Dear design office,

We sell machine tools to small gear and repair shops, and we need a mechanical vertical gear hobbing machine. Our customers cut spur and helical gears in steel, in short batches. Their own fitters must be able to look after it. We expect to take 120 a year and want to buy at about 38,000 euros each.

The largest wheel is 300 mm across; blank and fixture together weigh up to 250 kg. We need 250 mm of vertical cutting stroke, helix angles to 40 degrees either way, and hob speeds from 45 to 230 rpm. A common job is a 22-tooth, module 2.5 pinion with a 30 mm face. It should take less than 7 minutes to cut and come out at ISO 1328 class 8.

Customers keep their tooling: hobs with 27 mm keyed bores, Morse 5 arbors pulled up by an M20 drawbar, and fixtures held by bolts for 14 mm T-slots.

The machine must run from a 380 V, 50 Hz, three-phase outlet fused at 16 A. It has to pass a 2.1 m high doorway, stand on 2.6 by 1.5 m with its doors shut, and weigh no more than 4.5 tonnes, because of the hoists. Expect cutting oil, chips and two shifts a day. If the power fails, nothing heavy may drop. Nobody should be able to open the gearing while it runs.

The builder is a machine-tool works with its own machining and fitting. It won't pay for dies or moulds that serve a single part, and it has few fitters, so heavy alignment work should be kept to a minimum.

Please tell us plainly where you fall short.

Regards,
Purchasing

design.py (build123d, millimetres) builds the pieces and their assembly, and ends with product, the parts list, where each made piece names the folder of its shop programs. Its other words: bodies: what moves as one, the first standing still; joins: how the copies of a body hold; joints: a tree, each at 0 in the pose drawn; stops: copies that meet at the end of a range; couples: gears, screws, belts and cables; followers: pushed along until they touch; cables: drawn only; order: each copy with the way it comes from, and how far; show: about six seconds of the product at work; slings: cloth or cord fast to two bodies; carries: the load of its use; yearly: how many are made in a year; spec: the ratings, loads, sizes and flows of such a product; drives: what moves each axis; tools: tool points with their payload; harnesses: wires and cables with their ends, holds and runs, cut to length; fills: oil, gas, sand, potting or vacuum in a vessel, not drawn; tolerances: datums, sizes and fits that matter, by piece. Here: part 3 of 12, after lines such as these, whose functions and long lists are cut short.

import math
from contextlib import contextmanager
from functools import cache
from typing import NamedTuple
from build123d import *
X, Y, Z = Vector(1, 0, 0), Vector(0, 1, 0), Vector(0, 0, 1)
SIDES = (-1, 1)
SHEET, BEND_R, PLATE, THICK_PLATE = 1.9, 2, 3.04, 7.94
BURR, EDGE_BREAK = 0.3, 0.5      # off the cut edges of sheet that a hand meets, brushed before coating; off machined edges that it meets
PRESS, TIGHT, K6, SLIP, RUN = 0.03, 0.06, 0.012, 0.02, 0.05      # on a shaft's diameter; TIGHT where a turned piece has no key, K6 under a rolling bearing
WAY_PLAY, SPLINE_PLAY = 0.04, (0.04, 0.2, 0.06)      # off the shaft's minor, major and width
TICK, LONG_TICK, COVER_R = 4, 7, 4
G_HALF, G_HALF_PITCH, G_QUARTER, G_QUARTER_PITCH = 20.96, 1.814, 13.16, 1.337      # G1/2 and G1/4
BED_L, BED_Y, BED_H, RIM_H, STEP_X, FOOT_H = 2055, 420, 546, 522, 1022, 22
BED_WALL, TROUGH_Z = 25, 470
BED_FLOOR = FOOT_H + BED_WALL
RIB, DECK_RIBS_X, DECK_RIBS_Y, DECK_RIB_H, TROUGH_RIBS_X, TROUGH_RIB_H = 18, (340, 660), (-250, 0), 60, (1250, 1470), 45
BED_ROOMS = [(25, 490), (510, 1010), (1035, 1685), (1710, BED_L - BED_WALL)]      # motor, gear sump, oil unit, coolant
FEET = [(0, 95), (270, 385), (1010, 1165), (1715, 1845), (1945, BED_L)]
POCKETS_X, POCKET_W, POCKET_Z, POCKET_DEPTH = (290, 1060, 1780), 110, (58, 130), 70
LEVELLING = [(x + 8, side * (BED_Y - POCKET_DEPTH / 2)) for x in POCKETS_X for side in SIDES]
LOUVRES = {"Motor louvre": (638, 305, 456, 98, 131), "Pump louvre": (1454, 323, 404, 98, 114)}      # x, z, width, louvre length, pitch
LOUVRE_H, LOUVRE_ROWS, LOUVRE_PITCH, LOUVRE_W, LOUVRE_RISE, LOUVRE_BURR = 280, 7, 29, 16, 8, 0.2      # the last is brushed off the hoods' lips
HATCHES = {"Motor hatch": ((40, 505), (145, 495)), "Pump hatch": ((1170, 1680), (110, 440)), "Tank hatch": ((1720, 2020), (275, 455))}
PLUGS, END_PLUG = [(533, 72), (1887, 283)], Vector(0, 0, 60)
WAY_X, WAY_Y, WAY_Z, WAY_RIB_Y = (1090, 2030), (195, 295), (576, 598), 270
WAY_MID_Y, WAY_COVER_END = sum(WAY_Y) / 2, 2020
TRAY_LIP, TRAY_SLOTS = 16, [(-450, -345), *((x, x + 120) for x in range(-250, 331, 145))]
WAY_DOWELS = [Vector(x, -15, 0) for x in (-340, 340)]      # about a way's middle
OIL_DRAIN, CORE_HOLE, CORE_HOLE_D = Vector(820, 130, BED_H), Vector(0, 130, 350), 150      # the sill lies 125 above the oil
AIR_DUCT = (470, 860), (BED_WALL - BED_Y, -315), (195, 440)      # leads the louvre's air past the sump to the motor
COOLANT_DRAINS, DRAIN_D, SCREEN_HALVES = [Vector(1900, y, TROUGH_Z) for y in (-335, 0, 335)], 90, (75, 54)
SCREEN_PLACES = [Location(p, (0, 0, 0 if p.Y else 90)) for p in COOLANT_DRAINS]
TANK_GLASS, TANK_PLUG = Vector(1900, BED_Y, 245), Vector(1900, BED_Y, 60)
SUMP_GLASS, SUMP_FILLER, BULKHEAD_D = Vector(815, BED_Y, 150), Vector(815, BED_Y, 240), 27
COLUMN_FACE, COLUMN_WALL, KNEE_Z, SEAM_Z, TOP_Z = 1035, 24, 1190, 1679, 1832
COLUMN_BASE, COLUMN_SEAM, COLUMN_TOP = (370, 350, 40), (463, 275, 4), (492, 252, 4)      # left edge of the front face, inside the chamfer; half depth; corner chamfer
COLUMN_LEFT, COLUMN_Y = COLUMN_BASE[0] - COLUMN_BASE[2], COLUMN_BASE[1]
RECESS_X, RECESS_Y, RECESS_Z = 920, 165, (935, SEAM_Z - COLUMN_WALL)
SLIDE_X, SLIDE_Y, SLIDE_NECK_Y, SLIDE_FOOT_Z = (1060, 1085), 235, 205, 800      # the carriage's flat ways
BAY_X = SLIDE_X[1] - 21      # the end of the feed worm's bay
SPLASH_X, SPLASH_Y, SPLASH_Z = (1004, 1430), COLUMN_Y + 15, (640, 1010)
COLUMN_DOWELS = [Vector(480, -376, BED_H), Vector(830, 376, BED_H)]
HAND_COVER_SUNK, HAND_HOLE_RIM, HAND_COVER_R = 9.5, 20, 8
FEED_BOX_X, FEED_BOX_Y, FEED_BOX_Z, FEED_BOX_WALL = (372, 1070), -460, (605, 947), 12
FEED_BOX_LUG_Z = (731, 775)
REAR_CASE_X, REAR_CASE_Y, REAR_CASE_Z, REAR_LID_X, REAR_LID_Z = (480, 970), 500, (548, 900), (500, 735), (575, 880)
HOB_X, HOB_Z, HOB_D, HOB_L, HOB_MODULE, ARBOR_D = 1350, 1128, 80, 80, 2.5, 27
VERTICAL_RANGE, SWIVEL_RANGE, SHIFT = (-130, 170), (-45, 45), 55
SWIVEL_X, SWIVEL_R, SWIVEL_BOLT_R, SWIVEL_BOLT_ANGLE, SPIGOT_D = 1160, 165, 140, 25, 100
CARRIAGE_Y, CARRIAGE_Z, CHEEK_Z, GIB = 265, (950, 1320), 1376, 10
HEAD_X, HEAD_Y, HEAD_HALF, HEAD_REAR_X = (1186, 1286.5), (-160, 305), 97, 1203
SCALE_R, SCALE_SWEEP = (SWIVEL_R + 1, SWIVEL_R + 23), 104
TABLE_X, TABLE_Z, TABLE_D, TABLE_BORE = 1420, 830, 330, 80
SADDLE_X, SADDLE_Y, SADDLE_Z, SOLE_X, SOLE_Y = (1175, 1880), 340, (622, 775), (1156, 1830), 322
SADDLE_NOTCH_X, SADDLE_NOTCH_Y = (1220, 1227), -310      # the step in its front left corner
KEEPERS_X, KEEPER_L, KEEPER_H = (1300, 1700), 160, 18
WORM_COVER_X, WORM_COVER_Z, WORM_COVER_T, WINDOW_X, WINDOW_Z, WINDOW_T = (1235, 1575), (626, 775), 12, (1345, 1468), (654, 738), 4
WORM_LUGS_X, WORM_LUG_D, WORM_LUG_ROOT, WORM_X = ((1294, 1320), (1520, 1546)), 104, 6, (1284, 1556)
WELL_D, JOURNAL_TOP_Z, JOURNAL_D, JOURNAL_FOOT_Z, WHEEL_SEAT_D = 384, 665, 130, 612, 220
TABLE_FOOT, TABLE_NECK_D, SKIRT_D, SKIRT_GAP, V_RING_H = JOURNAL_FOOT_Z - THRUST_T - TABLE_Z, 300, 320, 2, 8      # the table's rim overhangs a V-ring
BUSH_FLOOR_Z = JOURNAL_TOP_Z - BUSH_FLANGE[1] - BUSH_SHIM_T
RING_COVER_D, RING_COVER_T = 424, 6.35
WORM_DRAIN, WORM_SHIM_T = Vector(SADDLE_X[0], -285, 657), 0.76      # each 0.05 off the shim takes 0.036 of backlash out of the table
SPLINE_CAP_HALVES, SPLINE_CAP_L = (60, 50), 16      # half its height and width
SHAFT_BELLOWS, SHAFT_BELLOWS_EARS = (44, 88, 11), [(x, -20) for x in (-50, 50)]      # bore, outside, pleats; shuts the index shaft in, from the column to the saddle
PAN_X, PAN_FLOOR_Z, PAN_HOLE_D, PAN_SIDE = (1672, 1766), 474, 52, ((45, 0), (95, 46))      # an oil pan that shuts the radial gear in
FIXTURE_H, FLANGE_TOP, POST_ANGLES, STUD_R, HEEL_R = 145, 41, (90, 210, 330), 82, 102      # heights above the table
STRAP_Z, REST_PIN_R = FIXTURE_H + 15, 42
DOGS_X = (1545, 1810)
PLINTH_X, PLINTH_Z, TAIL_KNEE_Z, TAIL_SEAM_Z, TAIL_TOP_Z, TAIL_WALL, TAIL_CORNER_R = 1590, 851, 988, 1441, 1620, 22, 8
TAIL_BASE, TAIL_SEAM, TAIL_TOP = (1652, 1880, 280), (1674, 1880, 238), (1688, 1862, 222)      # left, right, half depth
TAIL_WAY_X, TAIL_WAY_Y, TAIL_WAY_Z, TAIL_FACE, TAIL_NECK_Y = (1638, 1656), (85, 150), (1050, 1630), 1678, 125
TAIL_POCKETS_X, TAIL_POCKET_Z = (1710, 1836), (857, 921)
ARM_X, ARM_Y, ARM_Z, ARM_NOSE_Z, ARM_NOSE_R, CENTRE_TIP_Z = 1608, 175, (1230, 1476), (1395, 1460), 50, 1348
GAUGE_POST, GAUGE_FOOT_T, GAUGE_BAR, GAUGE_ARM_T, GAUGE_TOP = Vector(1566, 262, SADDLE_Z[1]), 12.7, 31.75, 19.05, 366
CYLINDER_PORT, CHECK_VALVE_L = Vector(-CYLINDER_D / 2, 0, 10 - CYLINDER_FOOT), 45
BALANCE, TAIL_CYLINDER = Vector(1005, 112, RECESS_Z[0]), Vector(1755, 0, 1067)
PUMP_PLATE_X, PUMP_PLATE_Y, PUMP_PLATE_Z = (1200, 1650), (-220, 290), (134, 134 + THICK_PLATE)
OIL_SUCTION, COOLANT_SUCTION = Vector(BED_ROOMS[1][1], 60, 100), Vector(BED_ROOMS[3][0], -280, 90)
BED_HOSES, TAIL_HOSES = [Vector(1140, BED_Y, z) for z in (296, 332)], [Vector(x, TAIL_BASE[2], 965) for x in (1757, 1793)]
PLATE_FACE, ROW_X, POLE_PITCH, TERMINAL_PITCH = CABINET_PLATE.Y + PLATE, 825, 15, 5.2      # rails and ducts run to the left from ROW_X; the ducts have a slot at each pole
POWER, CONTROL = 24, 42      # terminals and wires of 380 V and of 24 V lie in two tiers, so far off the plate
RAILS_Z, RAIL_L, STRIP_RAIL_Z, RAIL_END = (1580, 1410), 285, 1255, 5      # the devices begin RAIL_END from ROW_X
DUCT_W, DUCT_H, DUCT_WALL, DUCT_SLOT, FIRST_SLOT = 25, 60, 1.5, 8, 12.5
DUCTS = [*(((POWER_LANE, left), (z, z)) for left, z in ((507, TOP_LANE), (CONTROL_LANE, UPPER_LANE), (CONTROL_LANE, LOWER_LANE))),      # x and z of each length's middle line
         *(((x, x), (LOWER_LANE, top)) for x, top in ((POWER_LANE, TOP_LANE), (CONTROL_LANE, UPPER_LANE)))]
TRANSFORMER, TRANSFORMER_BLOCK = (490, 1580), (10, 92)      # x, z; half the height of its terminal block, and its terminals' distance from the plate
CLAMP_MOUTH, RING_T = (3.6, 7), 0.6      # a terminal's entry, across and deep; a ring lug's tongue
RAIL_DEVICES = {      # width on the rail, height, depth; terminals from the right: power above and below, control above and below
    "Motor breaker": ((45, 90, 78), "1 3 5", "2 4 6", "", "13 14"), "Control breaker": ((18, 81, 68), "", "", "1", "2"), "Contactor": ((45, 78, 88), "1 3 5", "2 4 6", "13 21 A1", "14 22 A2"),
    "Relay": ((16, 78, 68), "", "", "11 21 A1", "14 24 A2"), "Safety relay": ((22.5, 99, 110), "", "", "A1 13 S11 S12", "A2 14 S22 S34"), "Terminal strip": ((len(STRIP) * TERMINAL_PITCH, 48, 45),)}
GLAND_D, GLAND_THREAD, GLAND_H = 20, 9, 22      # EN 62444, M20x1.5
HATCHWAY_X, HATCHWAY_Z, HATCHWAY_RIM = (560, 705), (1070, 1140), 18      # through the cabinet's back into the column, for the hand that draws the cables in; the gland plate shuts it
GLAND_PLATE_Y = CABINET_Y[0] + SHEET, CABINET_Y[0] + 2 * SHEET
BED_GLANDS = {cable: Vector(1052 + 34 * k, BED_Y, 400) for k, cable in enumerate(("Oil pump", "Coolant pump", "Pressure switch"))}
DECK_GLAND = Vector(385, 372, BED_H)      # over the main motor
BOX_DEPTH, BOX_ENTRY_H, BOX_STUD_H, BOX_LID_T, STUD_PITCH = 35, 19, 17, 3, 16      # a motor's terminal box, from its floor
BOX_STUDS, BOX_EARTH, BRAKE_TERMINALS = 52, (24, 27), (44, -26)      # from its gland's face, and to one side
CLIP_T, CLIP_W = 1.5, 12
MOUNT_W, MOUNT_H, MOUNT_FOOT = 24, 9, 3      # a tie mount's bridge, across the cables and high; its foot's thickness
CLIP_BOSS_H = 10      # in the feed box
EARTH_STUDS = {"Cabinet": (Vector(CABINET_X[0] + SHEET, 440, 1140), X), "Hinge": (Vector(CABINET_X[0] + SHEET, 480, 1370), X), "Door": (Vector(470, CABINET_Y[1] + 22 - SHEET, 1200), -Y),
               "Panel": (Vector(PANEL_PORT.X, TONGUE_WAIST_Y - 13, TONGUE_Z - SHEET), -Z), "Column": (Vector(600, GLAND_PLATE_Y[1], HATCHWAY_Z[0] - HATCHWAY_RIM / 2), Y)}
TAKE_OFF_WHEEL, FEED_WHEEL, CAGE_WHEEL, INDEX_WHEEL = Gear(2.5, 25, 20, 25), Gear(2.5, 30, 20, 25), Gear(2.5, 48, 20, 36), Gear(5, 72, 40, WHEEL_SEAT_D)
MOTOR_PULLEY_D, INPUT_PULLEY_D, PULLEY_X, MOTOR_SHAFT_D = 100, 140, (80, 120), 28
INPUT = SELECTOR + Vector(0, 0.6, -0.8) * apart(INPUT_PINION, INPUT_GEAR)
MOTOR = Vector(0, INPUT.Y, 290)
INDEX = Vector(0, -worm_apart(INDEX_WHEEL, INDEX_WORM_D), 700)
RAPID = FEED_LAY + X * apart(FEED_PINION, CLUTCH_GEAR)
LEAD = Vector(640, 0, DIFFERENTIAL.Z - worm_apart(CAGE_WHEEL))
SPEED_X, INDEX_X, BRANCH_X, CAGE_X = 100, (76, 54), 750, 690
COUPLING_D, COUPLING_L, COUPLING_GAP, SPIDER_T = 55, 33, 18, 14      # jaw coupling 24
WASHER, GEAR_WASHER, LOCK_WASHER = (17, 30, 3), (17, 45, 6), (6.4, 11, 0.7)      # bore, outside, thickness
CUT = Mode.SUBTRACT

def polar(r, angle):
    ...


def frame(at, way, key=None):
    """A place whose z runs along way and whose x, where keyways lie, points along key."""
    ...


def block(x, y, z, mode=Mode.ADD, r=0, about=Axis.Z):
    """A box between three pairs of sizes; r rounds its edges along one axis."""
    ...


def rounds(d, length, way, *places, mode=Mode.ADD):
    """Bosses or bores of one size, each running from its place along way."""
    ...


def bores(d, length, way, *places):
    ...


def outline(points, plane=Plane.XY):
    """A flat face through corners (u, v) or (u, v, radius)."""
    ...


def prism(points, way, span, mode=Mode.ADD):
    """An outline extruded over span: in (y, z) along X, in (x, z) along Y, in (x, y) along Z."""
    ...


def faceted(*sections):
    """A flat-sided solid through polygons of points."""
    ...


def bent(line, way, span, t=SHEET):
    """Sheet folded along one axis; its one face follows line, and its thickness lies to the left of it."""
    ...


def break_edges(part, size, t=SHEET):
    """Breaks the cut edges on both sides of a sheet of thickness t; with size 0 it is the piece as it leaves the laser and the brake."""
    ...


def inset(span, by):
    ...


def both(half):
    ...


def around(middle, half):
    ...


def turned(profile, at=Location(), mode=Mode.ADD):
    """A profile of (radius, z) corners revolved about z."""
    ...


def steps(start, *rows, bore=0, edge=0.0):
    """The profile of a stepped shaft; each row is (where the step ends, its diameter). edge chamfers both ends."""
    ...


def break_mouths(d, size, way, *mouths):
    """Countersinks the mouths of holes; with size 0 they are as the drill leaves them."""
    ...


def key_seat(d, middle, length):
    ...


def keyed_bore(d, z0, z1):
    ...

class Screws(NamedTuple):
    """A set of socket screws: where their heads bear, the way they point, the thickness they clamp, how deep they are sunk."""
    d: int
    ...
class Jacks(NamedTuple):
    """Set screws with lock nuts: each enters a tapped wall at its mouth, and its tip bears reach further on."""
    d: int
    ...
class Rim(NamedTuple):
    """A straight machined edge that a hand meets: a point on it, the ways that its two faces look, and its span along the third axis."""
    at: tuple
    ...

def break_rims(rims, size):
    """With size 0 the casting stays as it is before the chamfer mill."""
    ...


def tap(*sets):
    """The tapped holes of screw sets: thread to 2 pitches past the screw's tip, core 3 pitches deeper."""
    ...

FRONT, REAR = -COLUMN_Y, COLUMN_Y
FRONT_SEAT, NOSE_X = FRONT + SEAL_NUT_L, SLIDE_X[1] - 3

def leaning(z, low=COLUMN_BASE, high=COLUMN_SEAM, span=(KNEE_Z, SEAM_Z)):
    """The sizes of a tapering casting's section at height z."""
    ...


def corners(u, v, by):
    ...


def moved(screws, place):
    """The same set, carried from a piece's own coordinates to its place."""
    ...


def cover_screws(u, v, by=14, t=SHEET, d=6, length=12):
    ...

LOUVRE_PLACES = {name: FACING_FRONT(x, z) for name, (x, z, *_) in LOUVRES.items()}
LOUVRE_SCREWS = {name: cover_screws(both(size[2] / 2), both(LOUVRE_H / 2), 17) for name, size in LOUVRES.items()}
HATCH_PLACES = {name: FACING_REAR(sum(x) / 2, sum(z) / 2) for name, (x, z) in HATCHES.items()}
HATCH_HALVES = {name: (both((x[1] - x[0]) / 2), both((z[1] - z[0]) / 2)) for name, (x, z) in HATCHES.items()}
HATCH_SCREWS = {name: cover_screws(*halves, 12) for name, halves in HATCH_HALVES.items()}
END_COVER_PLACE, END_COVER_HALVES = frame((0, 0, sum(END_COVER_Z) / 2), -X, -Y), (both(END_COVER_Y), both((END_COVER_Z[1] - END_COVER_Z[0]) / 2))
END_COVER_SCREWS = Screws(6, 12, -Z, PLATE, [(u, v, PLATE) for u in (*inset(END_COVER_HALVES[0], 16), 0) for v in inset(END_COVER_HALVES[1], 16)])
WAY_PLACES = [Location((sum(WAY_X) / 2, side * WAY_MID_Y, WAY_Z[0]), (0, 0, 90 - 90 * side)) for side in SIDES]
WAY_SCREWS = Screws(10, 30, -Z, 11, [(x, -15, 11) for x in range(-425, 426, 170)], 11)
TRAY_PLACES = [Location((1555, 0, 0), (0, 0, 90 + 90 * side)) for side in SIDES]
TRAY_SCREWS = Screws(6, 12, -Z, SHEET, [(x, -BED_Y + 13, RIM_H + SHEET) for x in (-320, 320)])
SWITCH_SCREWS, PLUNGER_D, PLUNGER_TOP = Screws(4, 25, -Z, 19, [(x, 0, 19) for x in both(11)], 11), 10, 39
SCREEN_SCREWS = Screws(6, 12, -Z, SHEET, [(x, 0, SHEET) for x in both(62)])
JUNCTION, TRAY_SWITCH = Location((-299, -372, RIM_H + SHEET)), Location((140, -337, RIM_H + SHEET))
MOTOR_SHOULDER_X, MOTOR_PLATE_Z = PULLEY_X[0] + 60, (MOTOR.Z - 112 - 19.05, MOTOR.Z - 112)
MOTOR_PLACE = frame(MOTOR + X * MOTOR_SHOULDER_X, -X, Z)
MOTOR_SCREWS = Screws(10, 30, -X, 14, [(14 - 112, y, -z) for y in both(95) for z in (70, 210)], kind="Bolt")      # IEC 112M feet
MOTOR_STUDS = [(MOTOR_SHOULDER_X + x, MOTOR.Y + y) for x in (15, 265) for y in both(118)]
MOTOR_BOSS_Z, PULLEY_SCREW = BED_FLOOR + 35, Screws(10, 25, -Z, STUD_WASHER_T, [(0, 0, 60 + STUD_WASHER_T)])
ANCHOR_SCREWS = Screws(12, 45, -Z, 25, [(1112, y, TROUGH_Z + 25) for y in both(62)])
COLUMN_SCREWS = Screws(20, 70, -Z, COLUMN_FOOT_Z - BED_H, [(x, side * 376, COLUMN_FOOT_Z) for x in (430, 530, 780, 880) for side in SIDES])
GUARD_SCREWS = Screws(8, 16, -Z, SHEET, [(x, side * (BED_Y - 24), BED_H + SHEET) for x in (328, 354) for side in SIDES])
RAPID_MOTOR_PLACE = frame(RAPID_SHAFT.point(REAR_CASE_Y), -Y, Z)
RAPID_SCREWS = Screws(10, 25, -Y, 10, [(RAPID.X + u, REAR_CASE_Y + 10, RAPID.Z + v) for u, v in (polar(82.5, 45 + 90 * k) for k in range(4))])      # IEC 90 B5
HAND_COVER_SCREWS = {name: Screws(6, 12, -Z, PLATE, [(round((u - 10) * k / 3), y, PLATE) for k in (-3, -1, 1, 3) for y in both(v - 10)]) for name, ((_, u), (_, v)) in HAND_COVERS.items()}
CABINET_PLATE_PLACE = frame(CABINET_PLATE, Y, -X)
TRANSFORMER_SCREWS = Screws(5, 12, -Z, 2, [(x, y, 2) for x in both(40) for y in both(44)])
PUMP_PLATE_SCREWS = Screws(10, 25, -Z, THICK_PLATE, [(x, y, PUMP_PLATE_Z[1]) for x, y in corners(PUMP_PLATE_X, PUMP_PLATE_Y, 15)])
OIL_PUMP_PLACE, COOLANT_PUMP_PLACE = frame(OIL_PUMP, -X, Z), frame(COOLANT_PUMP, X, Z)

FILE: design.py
SCALE_SCREWS = Screws(4, 10, -Z, SHEET, [(*polar(sum(SCALE_R) / 2, a), SHEET) for a in both(SCALE_SWEEP / 2 - 3)])
CARRIAGE_NIPPLES, CARRIAGE_GROOVE_Z = [Vector(SWIVEL_X, side * 200, CARRIAGE_Z[1] - 35) for side in SIDES], inset(CARRIAGE_Z, 25)
CARRIAGE_WIPERS = [frame((SLIDE_X[1], side * (RECESS_Y + SLIDE_Y) / 2, CARRIAGE_Z[0]), -Z, Y) for side in SIDES]
DOG_RAIL_L, DOG_RAIL_Y, DOG_RAIL_T = CHEEK_Z - CARRIAGE_Z[0], (-14.5, 36), 25      # on the carriage's back edge
DOG_RAIL_PLACE = frame((COLUMN_FACE + 66, CARRIAGE_Y, (CARRIAGE_Z[0] + CHEEK_Z) / 2), Y, Z)
DOG_RAIL_SCREWS = Screws(6, 25, -Z, DOG_RAIL_T - 12, [(x, 26, DOG_RAIL_T - 12) for x in (-150, 0, 150)], 12)
CARRIAGE_DOGS = [DOG_RAIL_PLACE * Location((x, 0, DOG_RAIL_T)) for x in both(DOG_RAIL_L / 2 - 20)]      # set for the whole travel
CARRIAGE_SWITCHES = [frame((COLUMN_FACE, dog.position.Y + 10, dog.position.Z + end), X, Z) for dog, end in zip(CARRIAGE_DOGS, inset(VERTICAL_RANGE, -5)[::-1])]
NOZZLE = Vector(1254, -55, HOB_Z + HEAD_HALF)
KEEPER_PLACES = [Location((x, side * (SOLE_Y - 24), WAY_Z[0] - KEEPER_H), (0, 0, 90 - 90 * side)) for x in KEEPERS_X for side in SIDES]
KEEPER_SCREWS = Screws(8, 25, Z, KEEPER_H - WAY_PLAY - 9, [(x, 15.5, 9) for x in both(55)], 9)
SADDLE_GIB_SCREWS = Screws(6, 25, -Y, SOLE_Y - WAY_Y[1] - GIB, [(x, SOLE_Y, sum(WAY_Z) / 2) for x in (1420, 1580)])
SADDLE_JACKS = Jacks(8, 30, -Y, *[SADDLE_GIB_SCREWS.grip] * 2, [(x, SOLE_Y, sum(WAY_Z) / 2) for x in (1200, 1500, 1800)])      # take up the ways' wear
SADDLE_CLAMP = Screws(12, 30, -Y, 30 - SADDLE_GIB_SCREWS.grip, [(KEEPERS_X[1], WAY_Y[1] + GIB + 30, sum(WAY_Z) / 2)], kind="Clamp screw", worked=True)      # locks the depth of cut through the gib
PAN_SCREWS = Screws(6, 12, Z, SHEET, [(x, y, WAY_Z[1] - SHEET) for x in inset(PAN_X, 16) for y in both(168)])
WORM_COVER_SCREWS = Screws(8, 20, Y, 4, [(x, -SADDLE_Y - 4, z) for x in (1249, 1345, 1465, 1561) for z in (638, 764)], 8)
PANE_HALVES, PANE_T, GASKET_T = [both((b - a) / 2 - 12) for a, b in (WINDOW_X, WINDOW_Z)], 3, 1.2      # the gasket is squeezed to 1

WORM_CHAMBER = inset(WORM_X, -8), (-SADDLE_Y, -150), around(INDEX.Z, 54)
WORM_DOWELS = [Vector(x, -SADDLE_Y - WORM_COVER_T, z) for x, z in ((1249, 742), (1513, 638))]
WINDOW_SCREWS = Screws(5, 16, Y, 8, [(x, -SADDLE_Y - WORM_COVER_T - 8, z) for x, z in corners(WINDOW_X, WINDOW_Z, 7)])
RING_COVER_SCREWS = Screws(4, 10, -Z, RING_COVER_T - 4, [(TABLE_X + u, v, SADDLE_Z[1] - 4) for u, v in (polar(204, 45 + 90 * k) for k in range(4))], 4)
BUSH_PLACE = Location((TABLE_X, 0, JOURNAL_TOP_Z))
BUSH_SCREWS = moved(Screws(6, 16, -Z, JOURNAL_TOP_Z - BUSH_FLOOR_Z - 7, [(*polar(87, 60 * k), -7) for k in range(6)], 7), BUSH_PLACE)
DOG_PLACES = [frame((x, -SOLE_Y, 590), -Y, X) for x in DOGS_X]
DOG_T, DOG_SCREW = 20, Screws(8, 25, -Z, 11, [(0, 0, 11)], 9)
SADDLE_WIPERS = [frame((SOLE_X[0], side * WAY_MID_Y, WAY_Z[1]), -X, -Y) for side in SIDES]
WORM_CAP_PLACE, WORM_CAP_SCREWS = frame(INDEX + X * WORM_LUGS_X[0][0], -X, Z), Screws(5, 16, -Z, 8, [(*polar(46, 45 + 90 * k), 8) for k in range(4)])
SPLINE_CAP_PLACE, SPLINE_CAP_SCREWS = frame(INDEX + X * SADDLE_X[0], -X, Z), Screws(5, 16, -Z, 8, [(*p, 8) for p in corners(*map(both, SPLINE_CAP_HALVES), 12)], 8)
SHAFT_BELLOWS_PLACE, SHAFT_BELLOWS_L = frame(INDEX + X * NOSE_X, X, Z), SADDLE_X[0] - SPLINE_CAP_L - NOSE_X
SHAFT_BELLOWS_SCREWS = [moved(Screws(5, 12, Z * side, 2, [(*p, z) for p in SHAFT_BELLOWS_EARS]), SHAFT_BELLOWS_PLACE) for side, z in zip(SIDES, inset((0, SHAFT_BELLOWS_L), 2))]      # into the column, into the cap
SADDLE_PLUG = Screws(12, 12, Y, 0, [(1602, -SADDLE_Y, 738)], kind="Set screw")
SMALL_SADDLE_PLUGS = Screws(6, 8, Y, 0, [(1197, SADDLE_NOTCH_Y, 758), *((1589, -SADDLE_Y, z) for z in (636, 762))], kind="Set screw")
FEED_BOX_PLUGS = Screws(6, 8, Y, 0, [(RAPID.X, FEED_BOX_Y, z) for z in (662, 675)], kind="Set screw")
TAIL_PLUGS = Screws(6, 8, X, 0, [(TAIL_BASE[0], y, 882) for y in (-185, 0)], kind="Set screw")
WAY_COVER_SCREWS = Screws(6, 12, -X, SHEET, [(SADDLE_X[1] + SHEET, side * (SADDLE_Y - 16), z) for side in SIDES for z in (632, 649, 666)])
GAUGE_POST_SCREWS = Screws(8, 25, -Z, GAUGE_FOOT_T, [GAUGE_POST + Vector(0, y, GAUGE_FOOT_T) for y in both(36)])
TAIL_STUDS = [(x, side * (TAIL_BASE[2] - 26)) for x in TAIL_POCKETS_X for side in SIDES]
TAIL_CAP_SCREWS = Screws(8, 180, -Z, TAIL_TOP_Z - 12 - TAIL_SEAM_Z, [(1775, y, TAIL_TOP_Z - 12) for y in both(195)], 12)
ARM_KEEPER_PLACES = [frame((TAIL_WAY_X[1] + WAY_PLAY, side * 152, sum(ARM_Z) / 2), X, Z * -side) for side in SIDES]
ARM_KEEPER_SCREWS = Screws(8, 25, -Z, 9, [(x, 11, 9) for x in both(85)], 9)
ARM_CLAMP = Screws(12, 30, -Y, 30 - ARM_Y + TAIL_WAY_Y[1] + WAY_PLAY, [(sum(TAIL_WAY_X) / 2, TAIL_WAY_Y[1] + WAY_PLAY + 30, sum(ARM_Z) / 2)], kind="Clamp screw", worked=True)      # takes the ways' play out for the cut
TAIL_CYLINDER_PLACE = frame(TAIL_CYLINDER, Z, Y)
TAIL_PORT = (TAIL_CYLINDER_PLACE * Location(CYLINDER_PORT)).position
STOP_PLATE_PLACE = frame((TAIL_WAY_X[1], 0, 1095), -X, -Y)
STOP_PLATE_SCREWS = cover_screws(both(70), both(42), 10, THICK_PLATE, 6, 25)
CENTRE_CAP_SCREWS = Screws(5, 16, -Z, 7, [(TABLE_X + u, v, ARM_NOSE_Z[1] + 7) for u, v in (polar(27, 90 + 120 * k) for k in range(3))], 7)
# About the middle of the table's top
WHEEL_Z = INDEX.Z - TABLE_Z
WHEEL_SCREWS = Screws(10, 40, Z, INDEX_WHEEL.width - 16, [(*polar(124, 30 + 60 * k), WHEEL_Z - INDEX_WHEEL.width / 2 + 16) for k in range(6)], 16)
RETAINER_SCREWS = Screws(8, 16, Z, 3, [(*polar(52, 45 + 90 * k), TABLE_FOOT - 3) for k in range(4)], 9)
FIXTURE_SCREWS = Screws(12, 45, -Z, FLANGE_TOP - 13, [(*polar(122, 30 + 120 * k), FLANGE_TOP - 13) for k in range(3)], 13)
REST_PINS = [polar(REST_PIN_R, angle + 60) for angle in POST_ANGLES]
FLUTES, FLUTE_D, FLUTE_L = [polar(67.5, 15 + 30 * k) for k in range(12)], 20, 90
CAGE_SCREWS = Screws(6, 25, Z, 13, [(*polar(47.5, 45 + 90 * k), LEAD.X - CAGE_X - 3) for k in range(4)], 7)      # about the differential's centre



def point_in(place, *point):
    return (place * Location(Vector(*point))).position


def on_plate(x, z, off=0):
    return Vector(x, PLATE_FACE + off, z)


def clip_holes(host):
    """The screw sets of all clips on one piece."""
    return [moved(CLIP_SCREWS[piece], place) for on, piece, place in CLIPS.values() if on == host]


def terminal_rows(piece):
    """The terminals of a rail device whose wires leave through one slot of the duct: distance from its right end, side, tier, pitch, names."""
    (width, *_), *rows = RAIL_DEVICES[piece]
    for (tier, side), names in zip(((POWER, 1), (POWER, -1), (CONTROL, 1), (CONTROL, -1)), map(str.split, rows)):
        if width > 2 * POLE_PITCH:
            pitch = width / (width // POLE_PITCH)
            yield from (((k + 0.5) * pitch, side, tier, 0, [name]) for k, name in enumerate(names))
        elif names:
            yield width / 2, side, tier, 5, names


def in_row(count, pitch):
    return [(k - (count - 1) / 2) * pitch for k in range(count)]


class TerminalBox(NamedTuple):
    """On a motor of diameter d: the ways, in the motor's coordinates, that its lid and its gland look; its studs' thread; how far its gland stands aside."""
    motor: Location
    d: float
    up: Vector
    entry: Vector
    stud: int = 4
    aside: float = 0

    @property
    def half(self):
        return max(self.d // 4, 39)

    @property
    def floor(self):
        return frame(self.up * (self.d / 2 + 2) - Z * (35 + self.half), self.up, self.entry)

    @property
    def place(self):
        return self.motor * self.floor

    def point(self, behind, aside, height=BOX_ENTRY_H):
        return point_in(self.place, self.half - behind, aside, height)


def box_entries(motor):
    """The cables that enter a motor's box, and how far aside."""
    return {motor: BOXES[motor].aside, **({"Brake": BRAKE_TERMINALS[1]} if motor == "Rapid motor" else {})}


BOXES = {"Main motor": TerminalBox(MOTOR_PLACE, 216, Y, -Z, 5), "Rapid motor": TerminalBox(RAPID_MOTOR_PLACE, 176, X, Y, aside=8),
         "Oil pump": TerminalBox(OIL_PUMP_PLACE, 156, X, Y), "Coolant pump": TerminalBox(COOLANT_PUMP_PLACE, 122, X, -Y)}
RAIL_PLACES, STRIP_PLACE = [frame(on_plate(ROW_X, z), Y, -X) for z in RAILS_Z], frame(on_plate(ROW_X - RAIL_END, STRIP_RAIL_Z), Y, -X)
STRIP_RAIL = inset((0, RAIL_DEVICES["Terminal strip"][0][0]), -RAIL_END - 12)
RAIL_SCREWS, STRIP_RAIL_SCREWS = (Screws(5, 12, -Z, 1, [(x, 0, 1) for x in inset(span, by)]) for span, by in (((0, RAIL_L), 12), (STRIP_RAIL, 6)))
DUCT_SCREWS = Screws(5, 12, -Y, DUCT_WALL, [on_plate(x, z, DUCT_WALL) for ends, (z, _) in DUCTS[:3] for x in (*ends, sum(ends) / 2)])
TRANSFORMER_PLACE = frame(on_plate(*TRANSFORMER), Y, -X)
GLAND_PLATE_SCREWS = Screws(6, 16, -Y, 2 * SHEET, [(x, GLAND_PLATE_Y[1], z) for x, z in corners(HATCHWAY_X, HATCHWAY_Z, -HATCHWAY_RIM / 2)])
EARTH_BOLT = Screws(6, 16, -Y, 2 * SHEET + RING_T + LOCK_WASHER[2], [EARTH_STUDS["Column"][0] + Y * (RING_T + LOCK_WASHER[2])], kind="Bolt", worked=True)
CLIP_SCREWS = {"Clip": Screws(4, 10, -Z, CLIP_T, [(0, -11, CLIP_T)]), "Tie mount": Screws(5, 12, -Z, MOUNT_FOOT, [(-13, 0, MOUNT_FOOT)])}      # both stand on z = 0, with their cables along x
FEED_CLIP_Y, TRAY_TOP = FEED_BOX_Y + FEED_BOX_WALL + CLIP_BOSS_H, RIM_H + SHEET
JACKET_Z = 1185      # the cables' jackets end at that height under the strip
UNDER_STRIP = {794: ("Main motor", "Oil pump"), 752: ("Coolant pump", "Rapid motor"), 718: ("Pressure switch", "Brake"), 688: ("Top limit", "Foot limit")}      # x of each tie, and its cables
CLIPS = {name: (host, piece, frame(at, out, along)) for name, host, piece, at, out, along in (
    *((f"strip {x}", "Cabinet plate", "Tie mount", on_plate(x, JACKET_Z - 14), Y, -Z) for x in UNDER_STRIP),
    ("motor 1", "Column", "Tie mount", (690, REAR, 940), Y, -X), ("motor 2", "Column", "Tie mount", (480, REAR, 940), Y, -X), ("motor 3", "Column", "Tie mount", (392, REAR, 760), Y, -Z),
    ("limits 1", "Column", "Tie mount", (800, REAR, 980), Y, -X), ("limits 2", "Column", "Tie mount", (890, REAR, 980), Y, -X), ("limits 3", "Column", "Tie mount", (985, REAR, SPLASH_Z[1] + 40), Y, X),
    ("foot limit", "Column", "Clip", (COLUMN_FACE, 338, 1165), X, -Z), ("lamp", "Column", "Clip", (840, 80, SEAM_Z), Z, -X),
    ("pumps 1", "Rear case", "Tie mount", (895, 434, REAR_CASE_Z[1]), Z, X), ("pumps 2", "Rear case", "Tie mount", (REAR_CASE_X[1], 434, 820), X, -Z), ("pumps 3", "Rear case", "Tie mount", (REAR_CASE_X[1], 434, 680), X, -Z),
    ("supply 1", "Rear case", "Tie mount", (REAR_CASE_X[1], 474, 750), X, -Z), ("supply 2", "Bed", "Tie mount", (970, BED_Y, 420), Y, -Z), ("supply 3", "Bed", "Tie mount", (970, BED_Y, 190), Y, -Z),
    ("pumps 4", "Pump plate", "Tie mount", (1240, 250, PUMP_PLATE_Z[1]), Z, -X), ("coolant", "Pump plate", "Tie mount", (1402, 70, PUMP_PLATE_Z[1]), Z, Y), ("pressure", "Pump plate", "Clip", (1378, 70, PUMP_PLATE_Z[1]), Z, -Y),
    ("feed box 1", "Feed box", "Tie mount", (968, FEED_CLIP_Y, 898), Y, -X), ("feed box 2", "Feed box", "Tie mount", (1005, FEED_CLIP_Y, 780), Y, Z),
    ("lever", "Feed box", "Clip", (792, FEED_CLIP_Y, 858), Y, X), ("brush", "Feed box", "Clip", (925, FEED_CLIP_Y, 692), Y, -X), ("tray port", "Feed box", "Clip", (1016, FEED_CLIP_Y, 665), Y, Z),
    *((f"tray {k + 1}", "Chip tray", "Clip", (x, TRAY_SWITCH.position.Y, TRAY_TOP), Z, -X) for k, x in enumerate((1150, 1365, 1480, 1595))))}
SWITCHGEAR_SCREWS = [moved(screws, CABINET_PLATE_PLACE.inverse()) for screws in (
    moved(TRANSFORMER_SCREWS, TRANSFORMER_PLACE), *(moved(RAIL_SCREWS, place) for place in RAIL_PLACES), moved(STRIP_RAIL_SCREWS, STRIP_PLACE), DUCT_SCREWS, *clip_holes("Cabinet plate"))]
TRAY_TAPS = [*(p - Z * SWITCH_SCREWS.grip for place in (JUNCTION, TRAY_SWITCH) for p in moved(SWITCH_SCREWS, place).seats),
             *(p - Z * CLIP_T for screws in clip_holes("Chip tray") for p in moved(screws, TRAY_PLACES[0].inverse()).seats)]

# ---------------------------------------------------------------- the castings' machined edges that are broken

BED_RIMS = [Rim((0, 0, BED_H), Z, -X, both(BED_Y)), *(Rim((0, side * BED_Y, BED_H), Z, Y * side, (0, STEP_X + 1)) for side in SIDES),
            Rim((SLIDE_X[1], 0, BED_H), Z, X, both(COLUMN_Y)), *(Rim((0, side * COLUMN_Y, BED_H), Z, Y * side, (STEP_X, SLIDE_X[1])) for side in SIDES),
            *(Rim((STEP_X, 0, BED_H), Z, X, sorted((side * COLUMN_Y, side * BED_Y))) for side in SIDES)]
COLUMN_RIMS = [Rim((COLUMN_SEAM[0] - COLUMN_SEAM[2], 0, SEAM_Z), Z, -X, both(COLUMN_SEAM[1])),
               *(Rim((0, side * COLUMN_SEAM[1], SEAM_Z), Z, Y * side, (COLUMN_SEAM[0] - COLUMN_SEAM[2], COLUMN_FACE)) for side in SIDES),
               *(Rim((SLIDE_X[1], side * y, 0), X, Y * side * out, (SLIDE_FOOT_Z, SEAM_Z)) for side in SIDES for y, out in zip((RECESS_Y, SLIDE_Y), SIDES)),
               *(Rim((SLIDE_X[0], side * SLIDE_Y, 0), -X, Y * side, (SLIDE_FOOT_Z, SEAM_Z)) for side in SIDES),
               *(Rim((0, side * SLIDE_Y, SEAM_Z), Z, Y * side, SLIDE_X) for side in SIDES),
               Rim((FEED_BOX_X[1], FRONT, 0), -Y, X, FEED_BOX_LUG_Z), Rim((COLUMN_FACE, FRONT, 0), -Y, X, (FEED_BOX_LUG_Z[1], KNEE_Z))]
CARRIAGE_RIMS = [Rim((SWIVEL_X, side * CARRIAGE_Y, 0), X, Y * side, (CARRIAGE_Z[0], CHEEK_Z)) for side in SIDES]
SADDLE_RIMS = [Rim((SADDLE_X[1], 0, SADDLE_Z[1]), Z, X, both(SADDLE_Y)), *(Rim((0, side * SADDLE_Y, SADDLE_Z[1]), Z, Y * side, SADDLE_X) for side in SIDES),
               Rim((SADDLE_NOTCH_X[1], -SADDLE_Y, 0), -Y, -X, SADDLE_Z), Rim((0, SADDLE_NOTCH_Y, SADDLE_Z[1]), Z, -Y, (SADDLE_X[0], SADDLE_NOTCH_X[0]))]
TAIL_RIMS = [Rim((TAIL_WAY_X[0], 0, TAIL_WAY_Z[1]), -X, Z, both(TAIL_WAY_Y[1])),
             *(Rim((TAIL_WAY_X[0], side * y, 0), -X, Y * side * out, TAIL_WAY_Z) for side in SIDES for y, out in zip(TAIL_WAY_Y, SIDES)),
             *(Rim((TAIL_WAY_X[1], side * TAIL_WAY_Y[1], 0), X, Y * side, TAIL_WAY_Z) for side in SIDES),
             *(Rim((0, side * TAIL_WAY_Y[1], TAIL_WAY_Z[1]), Z, Y * side, TAIL_WAY_X) for side in SIDES),
             *(Rim((TAIL_WAY_X[1], 0, TAIL_WAY_Z[1]), Z, X, sorted((side * TAIL_NECK_Y, side * TAIL_WAY_Y[1]))) for side in SIDES)]
WORM_BRACKET_RIMS = [Rim((0, -SADDLE_Y - WORM_SHIM_T, WORM_COVER_Z[1]), Y, Z, WORM_COVER_X),
                     *(Rim((x, -SADDLE_Y - WORM_COVER_T, 0), -Y, X * side, WORM_COVER_Z) for x, side in zip(WORM_COVER_X, SIDES)),
                     *(Rim((0, -SADDLE_Y - WORM_COVER_T, z), -Y, Z * side, WORM_COVER_X) for z, side in zip(WORM_COVER_Z, SIDES))]


# ---------------------------------------------------------------- bed and its covers

def cover_opening(place, halves, margin, depth=BED_WALL + 5):
    """The cored opening behind a cover."""
    with BuildSketch(Plane(place)) as sketch:
        RectangleRounded(2 * (halves[0][1] - margin), 2 * (halves[1][1] - margin), 15)
    extrude(sketch.sketch, -depth, mode=CUT)


def way_dowels():
    return [(place * Location(p)).position for place in WAY_PLACES for p in WAY_DOWELS]


def make_bed(edge=EDGE_BREAK):
    inside = BED_Y - BED_WALL
    with BuildPart() as part:
        prism([(0, FOOT_H), (BED_L, FOOT_H), (BED_L, RIM_H), (STEP_X + 10, RIM_H), (STEP_X, BED_H), (0, BED_H)], Y, both(BED_Y))
        for x0, x1 in FEET:
            for y in ((-BED_Y, 120 - BED_Y), (BED_Y - 120, BED_Y)):
                prism([(x0, 0), (x1, 0), (x1 + 20, FOOT_H), (x0 - 20, FOOT_H)], Y, y)
        block((0, BED_L), both(BED_Y), (0, BED_H), Mode.INTERSECT, r=10)
        block((STEP_X - 10, SLIDE_X[1]), both(COLUMN_Y), (RIM_H, BED_H))      # the column's seat
        block((SLIDE_X[1], BED_L - BED_WALL), both(inside), (TROUGH_Z, BED_H), CUT, r=15)      # chip trough
        for side in SIDES:
            block((SLIDE_X[1], WAY_X[1]), (side * WAY_Y[0], side * WAY_RIB_Y), (TROUGH_Z, WAY_Z[0]))
        for room in BED_ROOMS:
            block(room, both(inside), (BED_FLOOR, (BED_H if room[1] < STEP_X else TROUGH_Z) - BED_WALL), CUT, r=15)
        bores(CORE_HOLE_D, BED_WALL, X, *((BED_ROOMS[1][1], y, CORE_HOLE.Z) for y in both(CORE_HOLE.Y)))
        duct_x, duct_y, duct_z = AIR_DUCT
        block((BED_ROOMS[1][0], duct_x[1] + RIB), (duct_y[0], duct_y[1] + RIB), inset(duct_z, -RIB))
        block(*AIR_DUCT, CUT)
        under_deck, under_trough = ((z - BED_WALL - h, z - BED_WALL) for z, h in ((BED_H, DECK_RIB_H), (TROUGH_Z, TROUGH_RIB_H)))
        for y in DECK_RIBS_Y:      # ribs under the column's seat and the trough
            block((BED_ROOMS[0][0], BED_ROOMS[1][1]), around(y, RIB / 2), under_deck)
        for ribs, heights in ((DECK_RIBS_X, under_deck), (TROUGH_RIBS_X, under_trough)):
            for x in ribs:
                block(around(x, RIB / 2), both(inside), heights)
        for side in SIDES:
            block((BED_ROOMS[2][0], BED_ROOMS[3][1]), (side * 220, side * 245), (360, TROUGH_Z - BED_WALL))      # beams under the ways
            for x in POCKETS_X:
                block(around(x, POCKET_W / 2 + 18), (side * inside, side * (BED_Y - POCKET_DEPTH - 18)), (BED_FLOOR, POCKET_Z[1] + 18))
                block(around(x, POCKET_W / 2), (side * BED_Y, side * (BED_Y - POCKET_DEPTH)), POCKET_Z, CUT, r=8, about=Axis.Y)
        bores(20, POCKET_Z[0], Z, *((x, y, 0) for x, y in LEVELLING))
        for name, (_, _, width, *_) in LOUVRES.items():
            cover_opening(LOUVRE_PLACES[name], (both(width / 2), both(LOUVRE_H / 2)), 30)
        for name in HATCHES:
            cover_opening(HATCH_PLACES[name], HATCH_HALVES[name], 22)
        cover_opening(END_COVER_PLACE, END_COVER_HALVES, 30)
        bores(G_HALF, BED_WALL + 2, Y, *((x, -BED_Y, z) for x, z in PLUGS))
        bores(G_HALF, BED_WALL, X, END_PLUG)
        bores(G_HALF, BED_WALL, -Y, SUMP_GLASS, SUMP_FILLER, TANK_GLASS, TANK_PLUG)
        block(inset(PULLEY_X, -10), around(INPUT.Y, 85), (BED_H - BED_WALL, BED_H), CUT, r=15)      # the belt's slot
        bores(DRAIN_D, BED_WALL, -Z, OIL_DRAIN, *COOLANT_DRAINS)
        rounds(40, MOTOR_BOSS_Z - BED_FLOOR, Z, *((x, y, BED_FLOOR) for x, y in MOTOR_STUDS))
        PUMP_PLATE_SCREWS.bosses(36, PUMP_PLATE_Z[0] - BED_FLOOR)
        for d, top, places in ((16, MOTOR_BOSS_Z, MOTOR_STUDS), (10, PUMP_PLATE_Z[0], PUMP_PLATE_SCREWS.seats)):      # tapped from below
            bores(d, top - FOOT_H, Z, *((x, y, FOOT_H) for x, y, *_ in places))
            bores(d + 4, top - 2 * d, Z, *((x, y, 0) for x, y, *_ in places))
            break_mouths(d + 4, edge, Z, *((x, y, FOOT_H) for x, y, *_ in places))
        bores(20, BED_WALL, -Y, *BED_HOSES)
        bores(GLAND_D, BED_WALL + 2, -Y, *BED_GLANDS.values())
        bores(GLAND_D, BED_WALL, -Z, DECK_GLAND)
        bores(BULKHEAD_D + 3, BED_WALL, X, OIL_SUCTION, COOLANT_SUCTION - X * BED_WALL)
        bores(16, BED_WALL, -Z, *COLUMN_DOWELS)
        bores(10, 18, -Z, *way_dowels())
        for screws in (COLUMN_SCREWS, ANCHOR_SCREWS):
            screws.bosses(3 * screws.d, 50)
        tap(COLUMN_SCREWS, ANCHOR_SCREWS, GUARD_SCREWS, *clip_holes("Bed"), *(moved(SCREEN_SCREWS, p) for p in SCREEN_PLACES),
            *(moved(WAY_SCREWS, p) for p in WAY_PLACES), *(moved(TRAY_SCREWS, p) for p in TRAY_PLACES), moved(END_COVER_SCREWS, END_COVER_PLACE),
            *(moved(LOUVRE_SCREWS[name], LOUVRE_PLACES[name]) for name in LOUVRES), *(moved(HATCH_SCREWS[name], HATCH_PLACES[name]) for name in HATCHES))
        break_rims(BED_RIMS, edge)
    return part.part

def make_way():
    with BuildPart() as part:
        block(both((WAY_X[1] - WAY_X[0]) / 2), both((WAY_Y[1] - WAY_Y[0]) / 2), (0, WAY_Z[1] - WAY_Z[0]))
        WAY_SCREWS.clearance()
        bores(10, WAY_Z[1] - WAY_Z[0], Z, *WAY_DOWELS)
    return part.part


def make_chip_tray(edge=BURR):
    """A gutter: what the saddle sheds is kept in by the outer lip, and falls through the slots into the bed's trough."""
    with BuildPart() as part:
        bent([(1 - BED_Y, RIM_H + TRAY_LIP), (1 - BED_Y, RIM_H), (-WAY_RIB_Y - 45, RIM_H), (-WAY_RIB_Y - 1, RIM_H + 28)], X, both(465))
        for span in TRAY_SLOTS:
            block(span, (-392, -356), (RIM_H, RIM_H + SHEET), CUT, r=10)
        break_edges(part, edge)
        TRAY_SCREWS.clearance()
        bores(4, SHEET, -Z, *TRAY_TAPS)
    return part.part


def make_chip_screen():
    pitch = 10
    with BuildPart() as part:
        block(*map(both, SCREEN_HALVES), (0, SHEET), r=8)
        bores(5, SHEET, Z, *((u * pitch, v * pitch, 0) for u in range(-4, 5) for v in range(-4, 5) if math.hypot(u, v) * pitch < DRAIN_D / 2 - 3))
        SCREEN_SCREWS.clearance()
    return part.part


def flat_cover(halves, screws, edge=0):
    with BuildPart() as part:
        block(*halves, (0, screws.grip), r=COVER_R)
        break_edges(part, edge, screws.grip)
        screws.clearance()
    return part.part


def louvre_spots(name):
    return [(column * LOUVRES[name][4], (row - (LOUVRE_ROWS - 1) / 2) * LOUVRE_PITCH, 0) for column in (-1, 0, 1) for row in range(LOUVRE_ROWS)]


def louvre_cover(name):
    _, _, width, length, _ = LOUVRES[name]
    hood = louvre_hood(length, SHEET)
    with BuildPart() as part:
        block(both(width / 2), both(LOUVRE_H / 2), (0, SHEET), r=COVER_R)
        break_edges(part, BURR)
        with Locations(*louvre_spots(name)):
            add(hood.chamfer(LOUVRE_BURR, None, hood.faces().sort_by(Axis.Y)[0].edges().sort_by(Axis.Z)[1:]))
            add(louvre_hood(length, 0), mode=CUT)
        LOUVRE_SCREWS[name].clearance()
    return part.part


def louvre_hood(length, z):
    """What a louvre punch raises: open along its lower edge, falling away to the other three."""
    a, b, c, d = ((x, y, z) for x, y in ((-length / 2, -LOUVRE_W / 2), (length / 2, -LOUVRE_W / 2), (length / 2, LOUVRE_W / 2), (-length / 2, LOUVRE_W / 2)))
    e, f = ((side * (length / 2 - LOUVRE_RISE), -LOUVRE_W / 2, z + LOUVRE_RISE) for side in SIDES)
    return Solid(Shell([Face(Wire.make_polygon(p)) for p in ((a, b, c, d), (a, b, f, e), (d, c, f, e), (a, e, d), (b, c, f))])).fix()


def make_motor_louvre():
    return louvre_cover("Motor louvre")


def make_pump_louvre():
    return louvre_cover("Pump louvre")


def make_motor_hatch(edge=BURR):
    return flat_cover(HATCH_HALVES["Motor hatch"], HATCH_SCREWS["Motor hatch"], edge)


def make_pump_hatch(edge=BURR):
    return flat_cover(HATCH_HALVES["Pump hatch"], HATCH_SCREWS["Pump hatch"], edge)


def make_tank_hatch(edge=BURR):
    return flat_cover(HATCH_HALVES["Tank hatch"], HATCH_SCREWS["Tank hatch"], edge)


def make_end_cover(edge=BURR):
    return flat_cover(END_COVER_HALVES, END_COVER_SCREWS, edge)


def make_motor_plate():
    (x0, y0), (x1, y1) = MOTOR_STUDS[0], MOTOR_STUDS[-1]
    with BuildPart() as part:
        block((x0 - 18, x1 + 18), (y0 - 18, y1 + 18), MOTOR_PLATE_Z, r=10)
        bores(17.5, MOTOR_PLATE_Z[1] - MOTOR_PLATE_Z[0], Z, *((x, y, MOTOR_PLATE_Z[0]) for x, y in MOTOR_STUDS))
        bores(10, MOTOR_PLATE_Z[1] - MOTOR_PLATE_Z[0], Z, *((x, y, MOTOR_PLATE_Z[0]) for x, y, _ in moved(MOTOR_SCREWS, MOTOR_PLACE).seats))
    return part.part


GROOVES = (8, 20, 32)      # three SPZ grooves, 8.5 wide at 2 under the rim, 11 deep
groove_half = lambda depth: 4.25 + (2 - depth) * math.tan(math.radians(17))


def pulley(d, bore, hub=0):
    rim, width = d / 2 + 2, PULLEY_X[1] - PULLEY_X[0]
    with BuildPart() as part:
        turned([(0, 0), (rim, 0), *((rim - depth, z + side * groove_half(depth)) for z in GROOVES for depth, side in ((0, -1), (11, -1), (11, 1), (0, 1))), (rim, width), (0, width)])
        rounds(bore + 22, width + hub, Z, (0, 0, 0))
        keyed_bore(bore, 0, width + hub)
    return part.part


def make_motor_pulley():
    return pulley(MOTOR_PULLEY_D, MOTOR_SHAFT_D, MOTOR_SHOULDER_X - PULLEY_X[1])


def make_input_pulley():
    return pulley(INPUT_PULLEY_D, 25)


def make_belt():
    """A banded belt of three V ribs, about the motor's axis, with the driven pulley on x."""
    span = INPUT.Z - MOTOR.Z
    lean = math.degrees(math.asin((INPUT_PULLEY_D - MOTOR_PULLEY_D) / 2 / span))

    def loop(depth, z):
        small, large = (lambda a, r=d / 2 + 2 - depth, x=x: Vector(x, 0, z) + Vector(*polar(r, a)) for d, x in ((MOTOR_PULLEY_D, 0), (INPUT_PULLEY_D, span)))
        a = 90 + lean
        return Wire([Edge.make_three_point_arc(small(a), small(180), small(-a)), Edge.make_line(small(-a), large(-a)), Edge.make_three_point_arc(large(-a), large(0), large(a)), Edge.make_line(large(a), small(a))])

    inner = [(-0.5, 1), *((depth, z + side * (groove_half(depth) - 0.02)) for z in GROOVES for depth, side in ((-0.5, -1), (8, -1), (8, 1), (-0.5, 1))), (-0.5, 39)]
    with BuildPart() as part:
        extrude(Face(loop(-3, 2)), 36, Z)
        add(Solid.make_loft([loop(*p) for p in inner], ruled=True), mode=CUT)
    return part.part


def terminal_box(motor):
    """A box on its floor, with its lid screwed on and its gland toward x: six studs on a board, the far three bridged in star, and an earth stud."""
    box = BOXES[motor]
    half, near = box.half, box.half - BOX_STUDS
    far, across = near - 14, [box.aside + y for y in in_row(3, STUD_PITCH)]
    earth = (half - BOX_EARTH[0], box.aside + BOX_EARTH[1])
    with BuildPart() as part:
        block(both(half), both(half), (-box.d / 2, BOX_DEPTH), r=5)
        block(both(half - 0.5), both(half - 0.5), (BOX_DEPTH, BOX_DEPTH + BOX_LID_T), r=5)
        block((3 - half, half - GLAND_THREAD), both(half - 3), (0, BOX_DEPTH), CUT, r=2)
        rounds(7, BOX_DEPTH + BOX_LID_T + 2.5, Z, *((*p, 0) for p in corners(both(half), both(half), 5)))
        block((far - 6, near + 6), around(box.aside, 1.5 * STUD_PITCH), (0, BOX_STUD_H))
        block(around(far, 4), around(box.aside, STUD_PITCH + 4), (BOX_STUD_H, BOX_STUD_H + RING_T))
        rounds(10, BOX_STUD_H, Z, (*earth, 0))
        studs = [earth, *((x, y) for x in (near, far) for y in across)]
        rounds(box.stud, 9, Z, *((*p, BOX_STUD_H) for p in studs))
        rounds(box.stud + 3.5, 0.8 * box.stud, Z, *((*p, BOX_STUD_H + RING_T) for p in studs))
        for cable, aside in box_entries(motor).items():
            bores(GLAND_D, GLAND_THREAD, -X, (half, aside, BOX_ENTRY_H))
            if cable == "Brake":
                face = half - BRAKE_TERMINALS[0]
                block((face - 16, face), around(aside, 8), (0, BOX_ENTRY_H + 7))
                bores(*CLAMP_MOUTH, -X, *((face, aside + y, BOX_ENTRY_H) for y in both(4)))
    return part.part


def motor_case(motor, length):
    """A finned motor frame behind the shaft's shoulder at z = 0, with its fan cowl and terminal box."""
    d = BOXES[motor].d
    turned(steps(-length, (70 - length, d - 6), (-25, d - 30), (0, d - 40), edge=8))
    prism([polar(r, 15 * k + a) for k in range(24) for r, a in ((d / 2 - 16, -2), (d / 2, -1), (d / 2, 1), (d / 2 - 16, 2))], Z, (75 - length, -30))
    add(terminal_box(motor).moved(BOXES[motor].floor))


def motor_feet(height, screws):
    (_, half, first), (_, _, last) = screws.seats[-2], screws.seats[-1]
    for side in SIDES:
        block((-height, screws.grip - height), (side * 0.45 * half, side * (half + 15)), (last - 20, first + 20))
        block((-height, -height / 2), (side * 0.45 * half, side * 0.6 * half), (last - 20, first + 20))
    screws.clearance()
    bores(2 * screws.d + 2, screws.length + screws.d + 5, -screws.way, *screws.seats)


def motor_shaft(d, length, key_length, end_screw=None):
    with BuildPart() as part:
        turned(steps(-79.9, (0, d + 6), (length, d + K6), edge=1))
        key_seat(d, length / 2, key_length)
        if end_screw:
            tap(end_screw)
    return part.part


def make_main_motor():      # IEC 112M, foot mounted
    with BuildPart() as part:
        motor_case("Main motor", 330)
        bores(34.1, 80, -Z, (0, 0, 0))
        bores(60, 2, -Z, (0, 0, 0))
        motor_feet(112, MOTOR_SCREWS)
    return part.part


def make_main_motor_shaft():
    return motor_shaft(MOTOR_SHAFT_D, 60, 40, PULLEY_SCREW)


def make_rapid_motor():      # IEC 90 B5 with brake
    with BuildPart() as part:
        motor_case("Rapid motor", 310)
        bores(30.1, 80, -Z, (0, 0, 0))
        turned(steps(-10, (0, 200), (3.5, 130), bore=30.1))
        moved(RAPID_SCREWS, RAPID_MOTOR_PLACE.inverse())._replace(sunk=40).clearance()
    return part.part


def make_rapid_motor_shaft():
    return motor_shaft(24, 50, 40)


def coupling_claws(z0, z1, count, mode=Mode.ADD):
    claw = Solid.revolve(outline([(16, z0), (COUPLING_D / 2, z0), (COUPLING_D / 2, z1), (16, z1)], Plane.XZ), 22.5, Axis.Z)
    add([claw.rotate(Axis.Z, 11.25 + k * 360 / count) for k in range(count)], mode=mode)


def make_coupling_hub():
    with BuildPart() as part:
        rounds(COUPLING_D, COUPLING_L, Z, (0, 0, 0))
        coupling_claws(COUPLING_L, COUPLING_L + COUPLING_GAP - 2, 4)
        keyed_bore(24, 0, COUPLING_L)
    return part.part


def make_coupling_spider():
    with BuildPart() as part:
        turned(steps(-SPIDER_T / 2, (SPIDER_T / 2, COUPLING_D - 1), bore=27))
        coupling_claws(*both(SPIDER_T / 2), 8, CUT)
        rounds(5, COUPLING_GAP, Z, *((*polar(23, 45 + 90 * k), -COUPLING_GAP / 2) for k in range(4)))      # pips that set the hubs' gap
    return part.part


# ---------------------------------------------------------------- column

def column_section(size, z, wall=0.0, face=COLUMN_FACE):
    edge, half, corner = size
    x0, x1, x2, y0, y1 = edge - corner + wall, edge + wall, face - wall, half - corner - wall, half - wall
    return [(x0, -y0, z), (x1, -y1, z), (x2, -y1, z), (x2, y1, z), (x1, y1, z), (x0, y0, z)]


def column_skin(wall=0.0):
    top = SEAM_Z - max(wall, 0)
    return faceted(column_section(COLUMN_BASE, BED_H, wall), column_section(COLUMN_BASE, KNEE_Z, wall), column_section(leaning(top), top, wall))


def hand_hole_wall(place):
    """What is left of the column's wall under a hand cover."""
    return (NOSE_X - BAY_X if Plane(place).z_dir == X else COLUMN_WALL) - HAND_COVER_SUNK


def hand_cover_holes(name, place):
    screws = moved(HAND_COVER_SCREWS[name], place)
    return [p + screws.way * screws.grip for p in screws.seats]


def socket_wall(out):
    """The column's wall is thicker across its chamfered corner."""
    return COLUMN_WALL * (abs(out.X) + abs(out.Y))
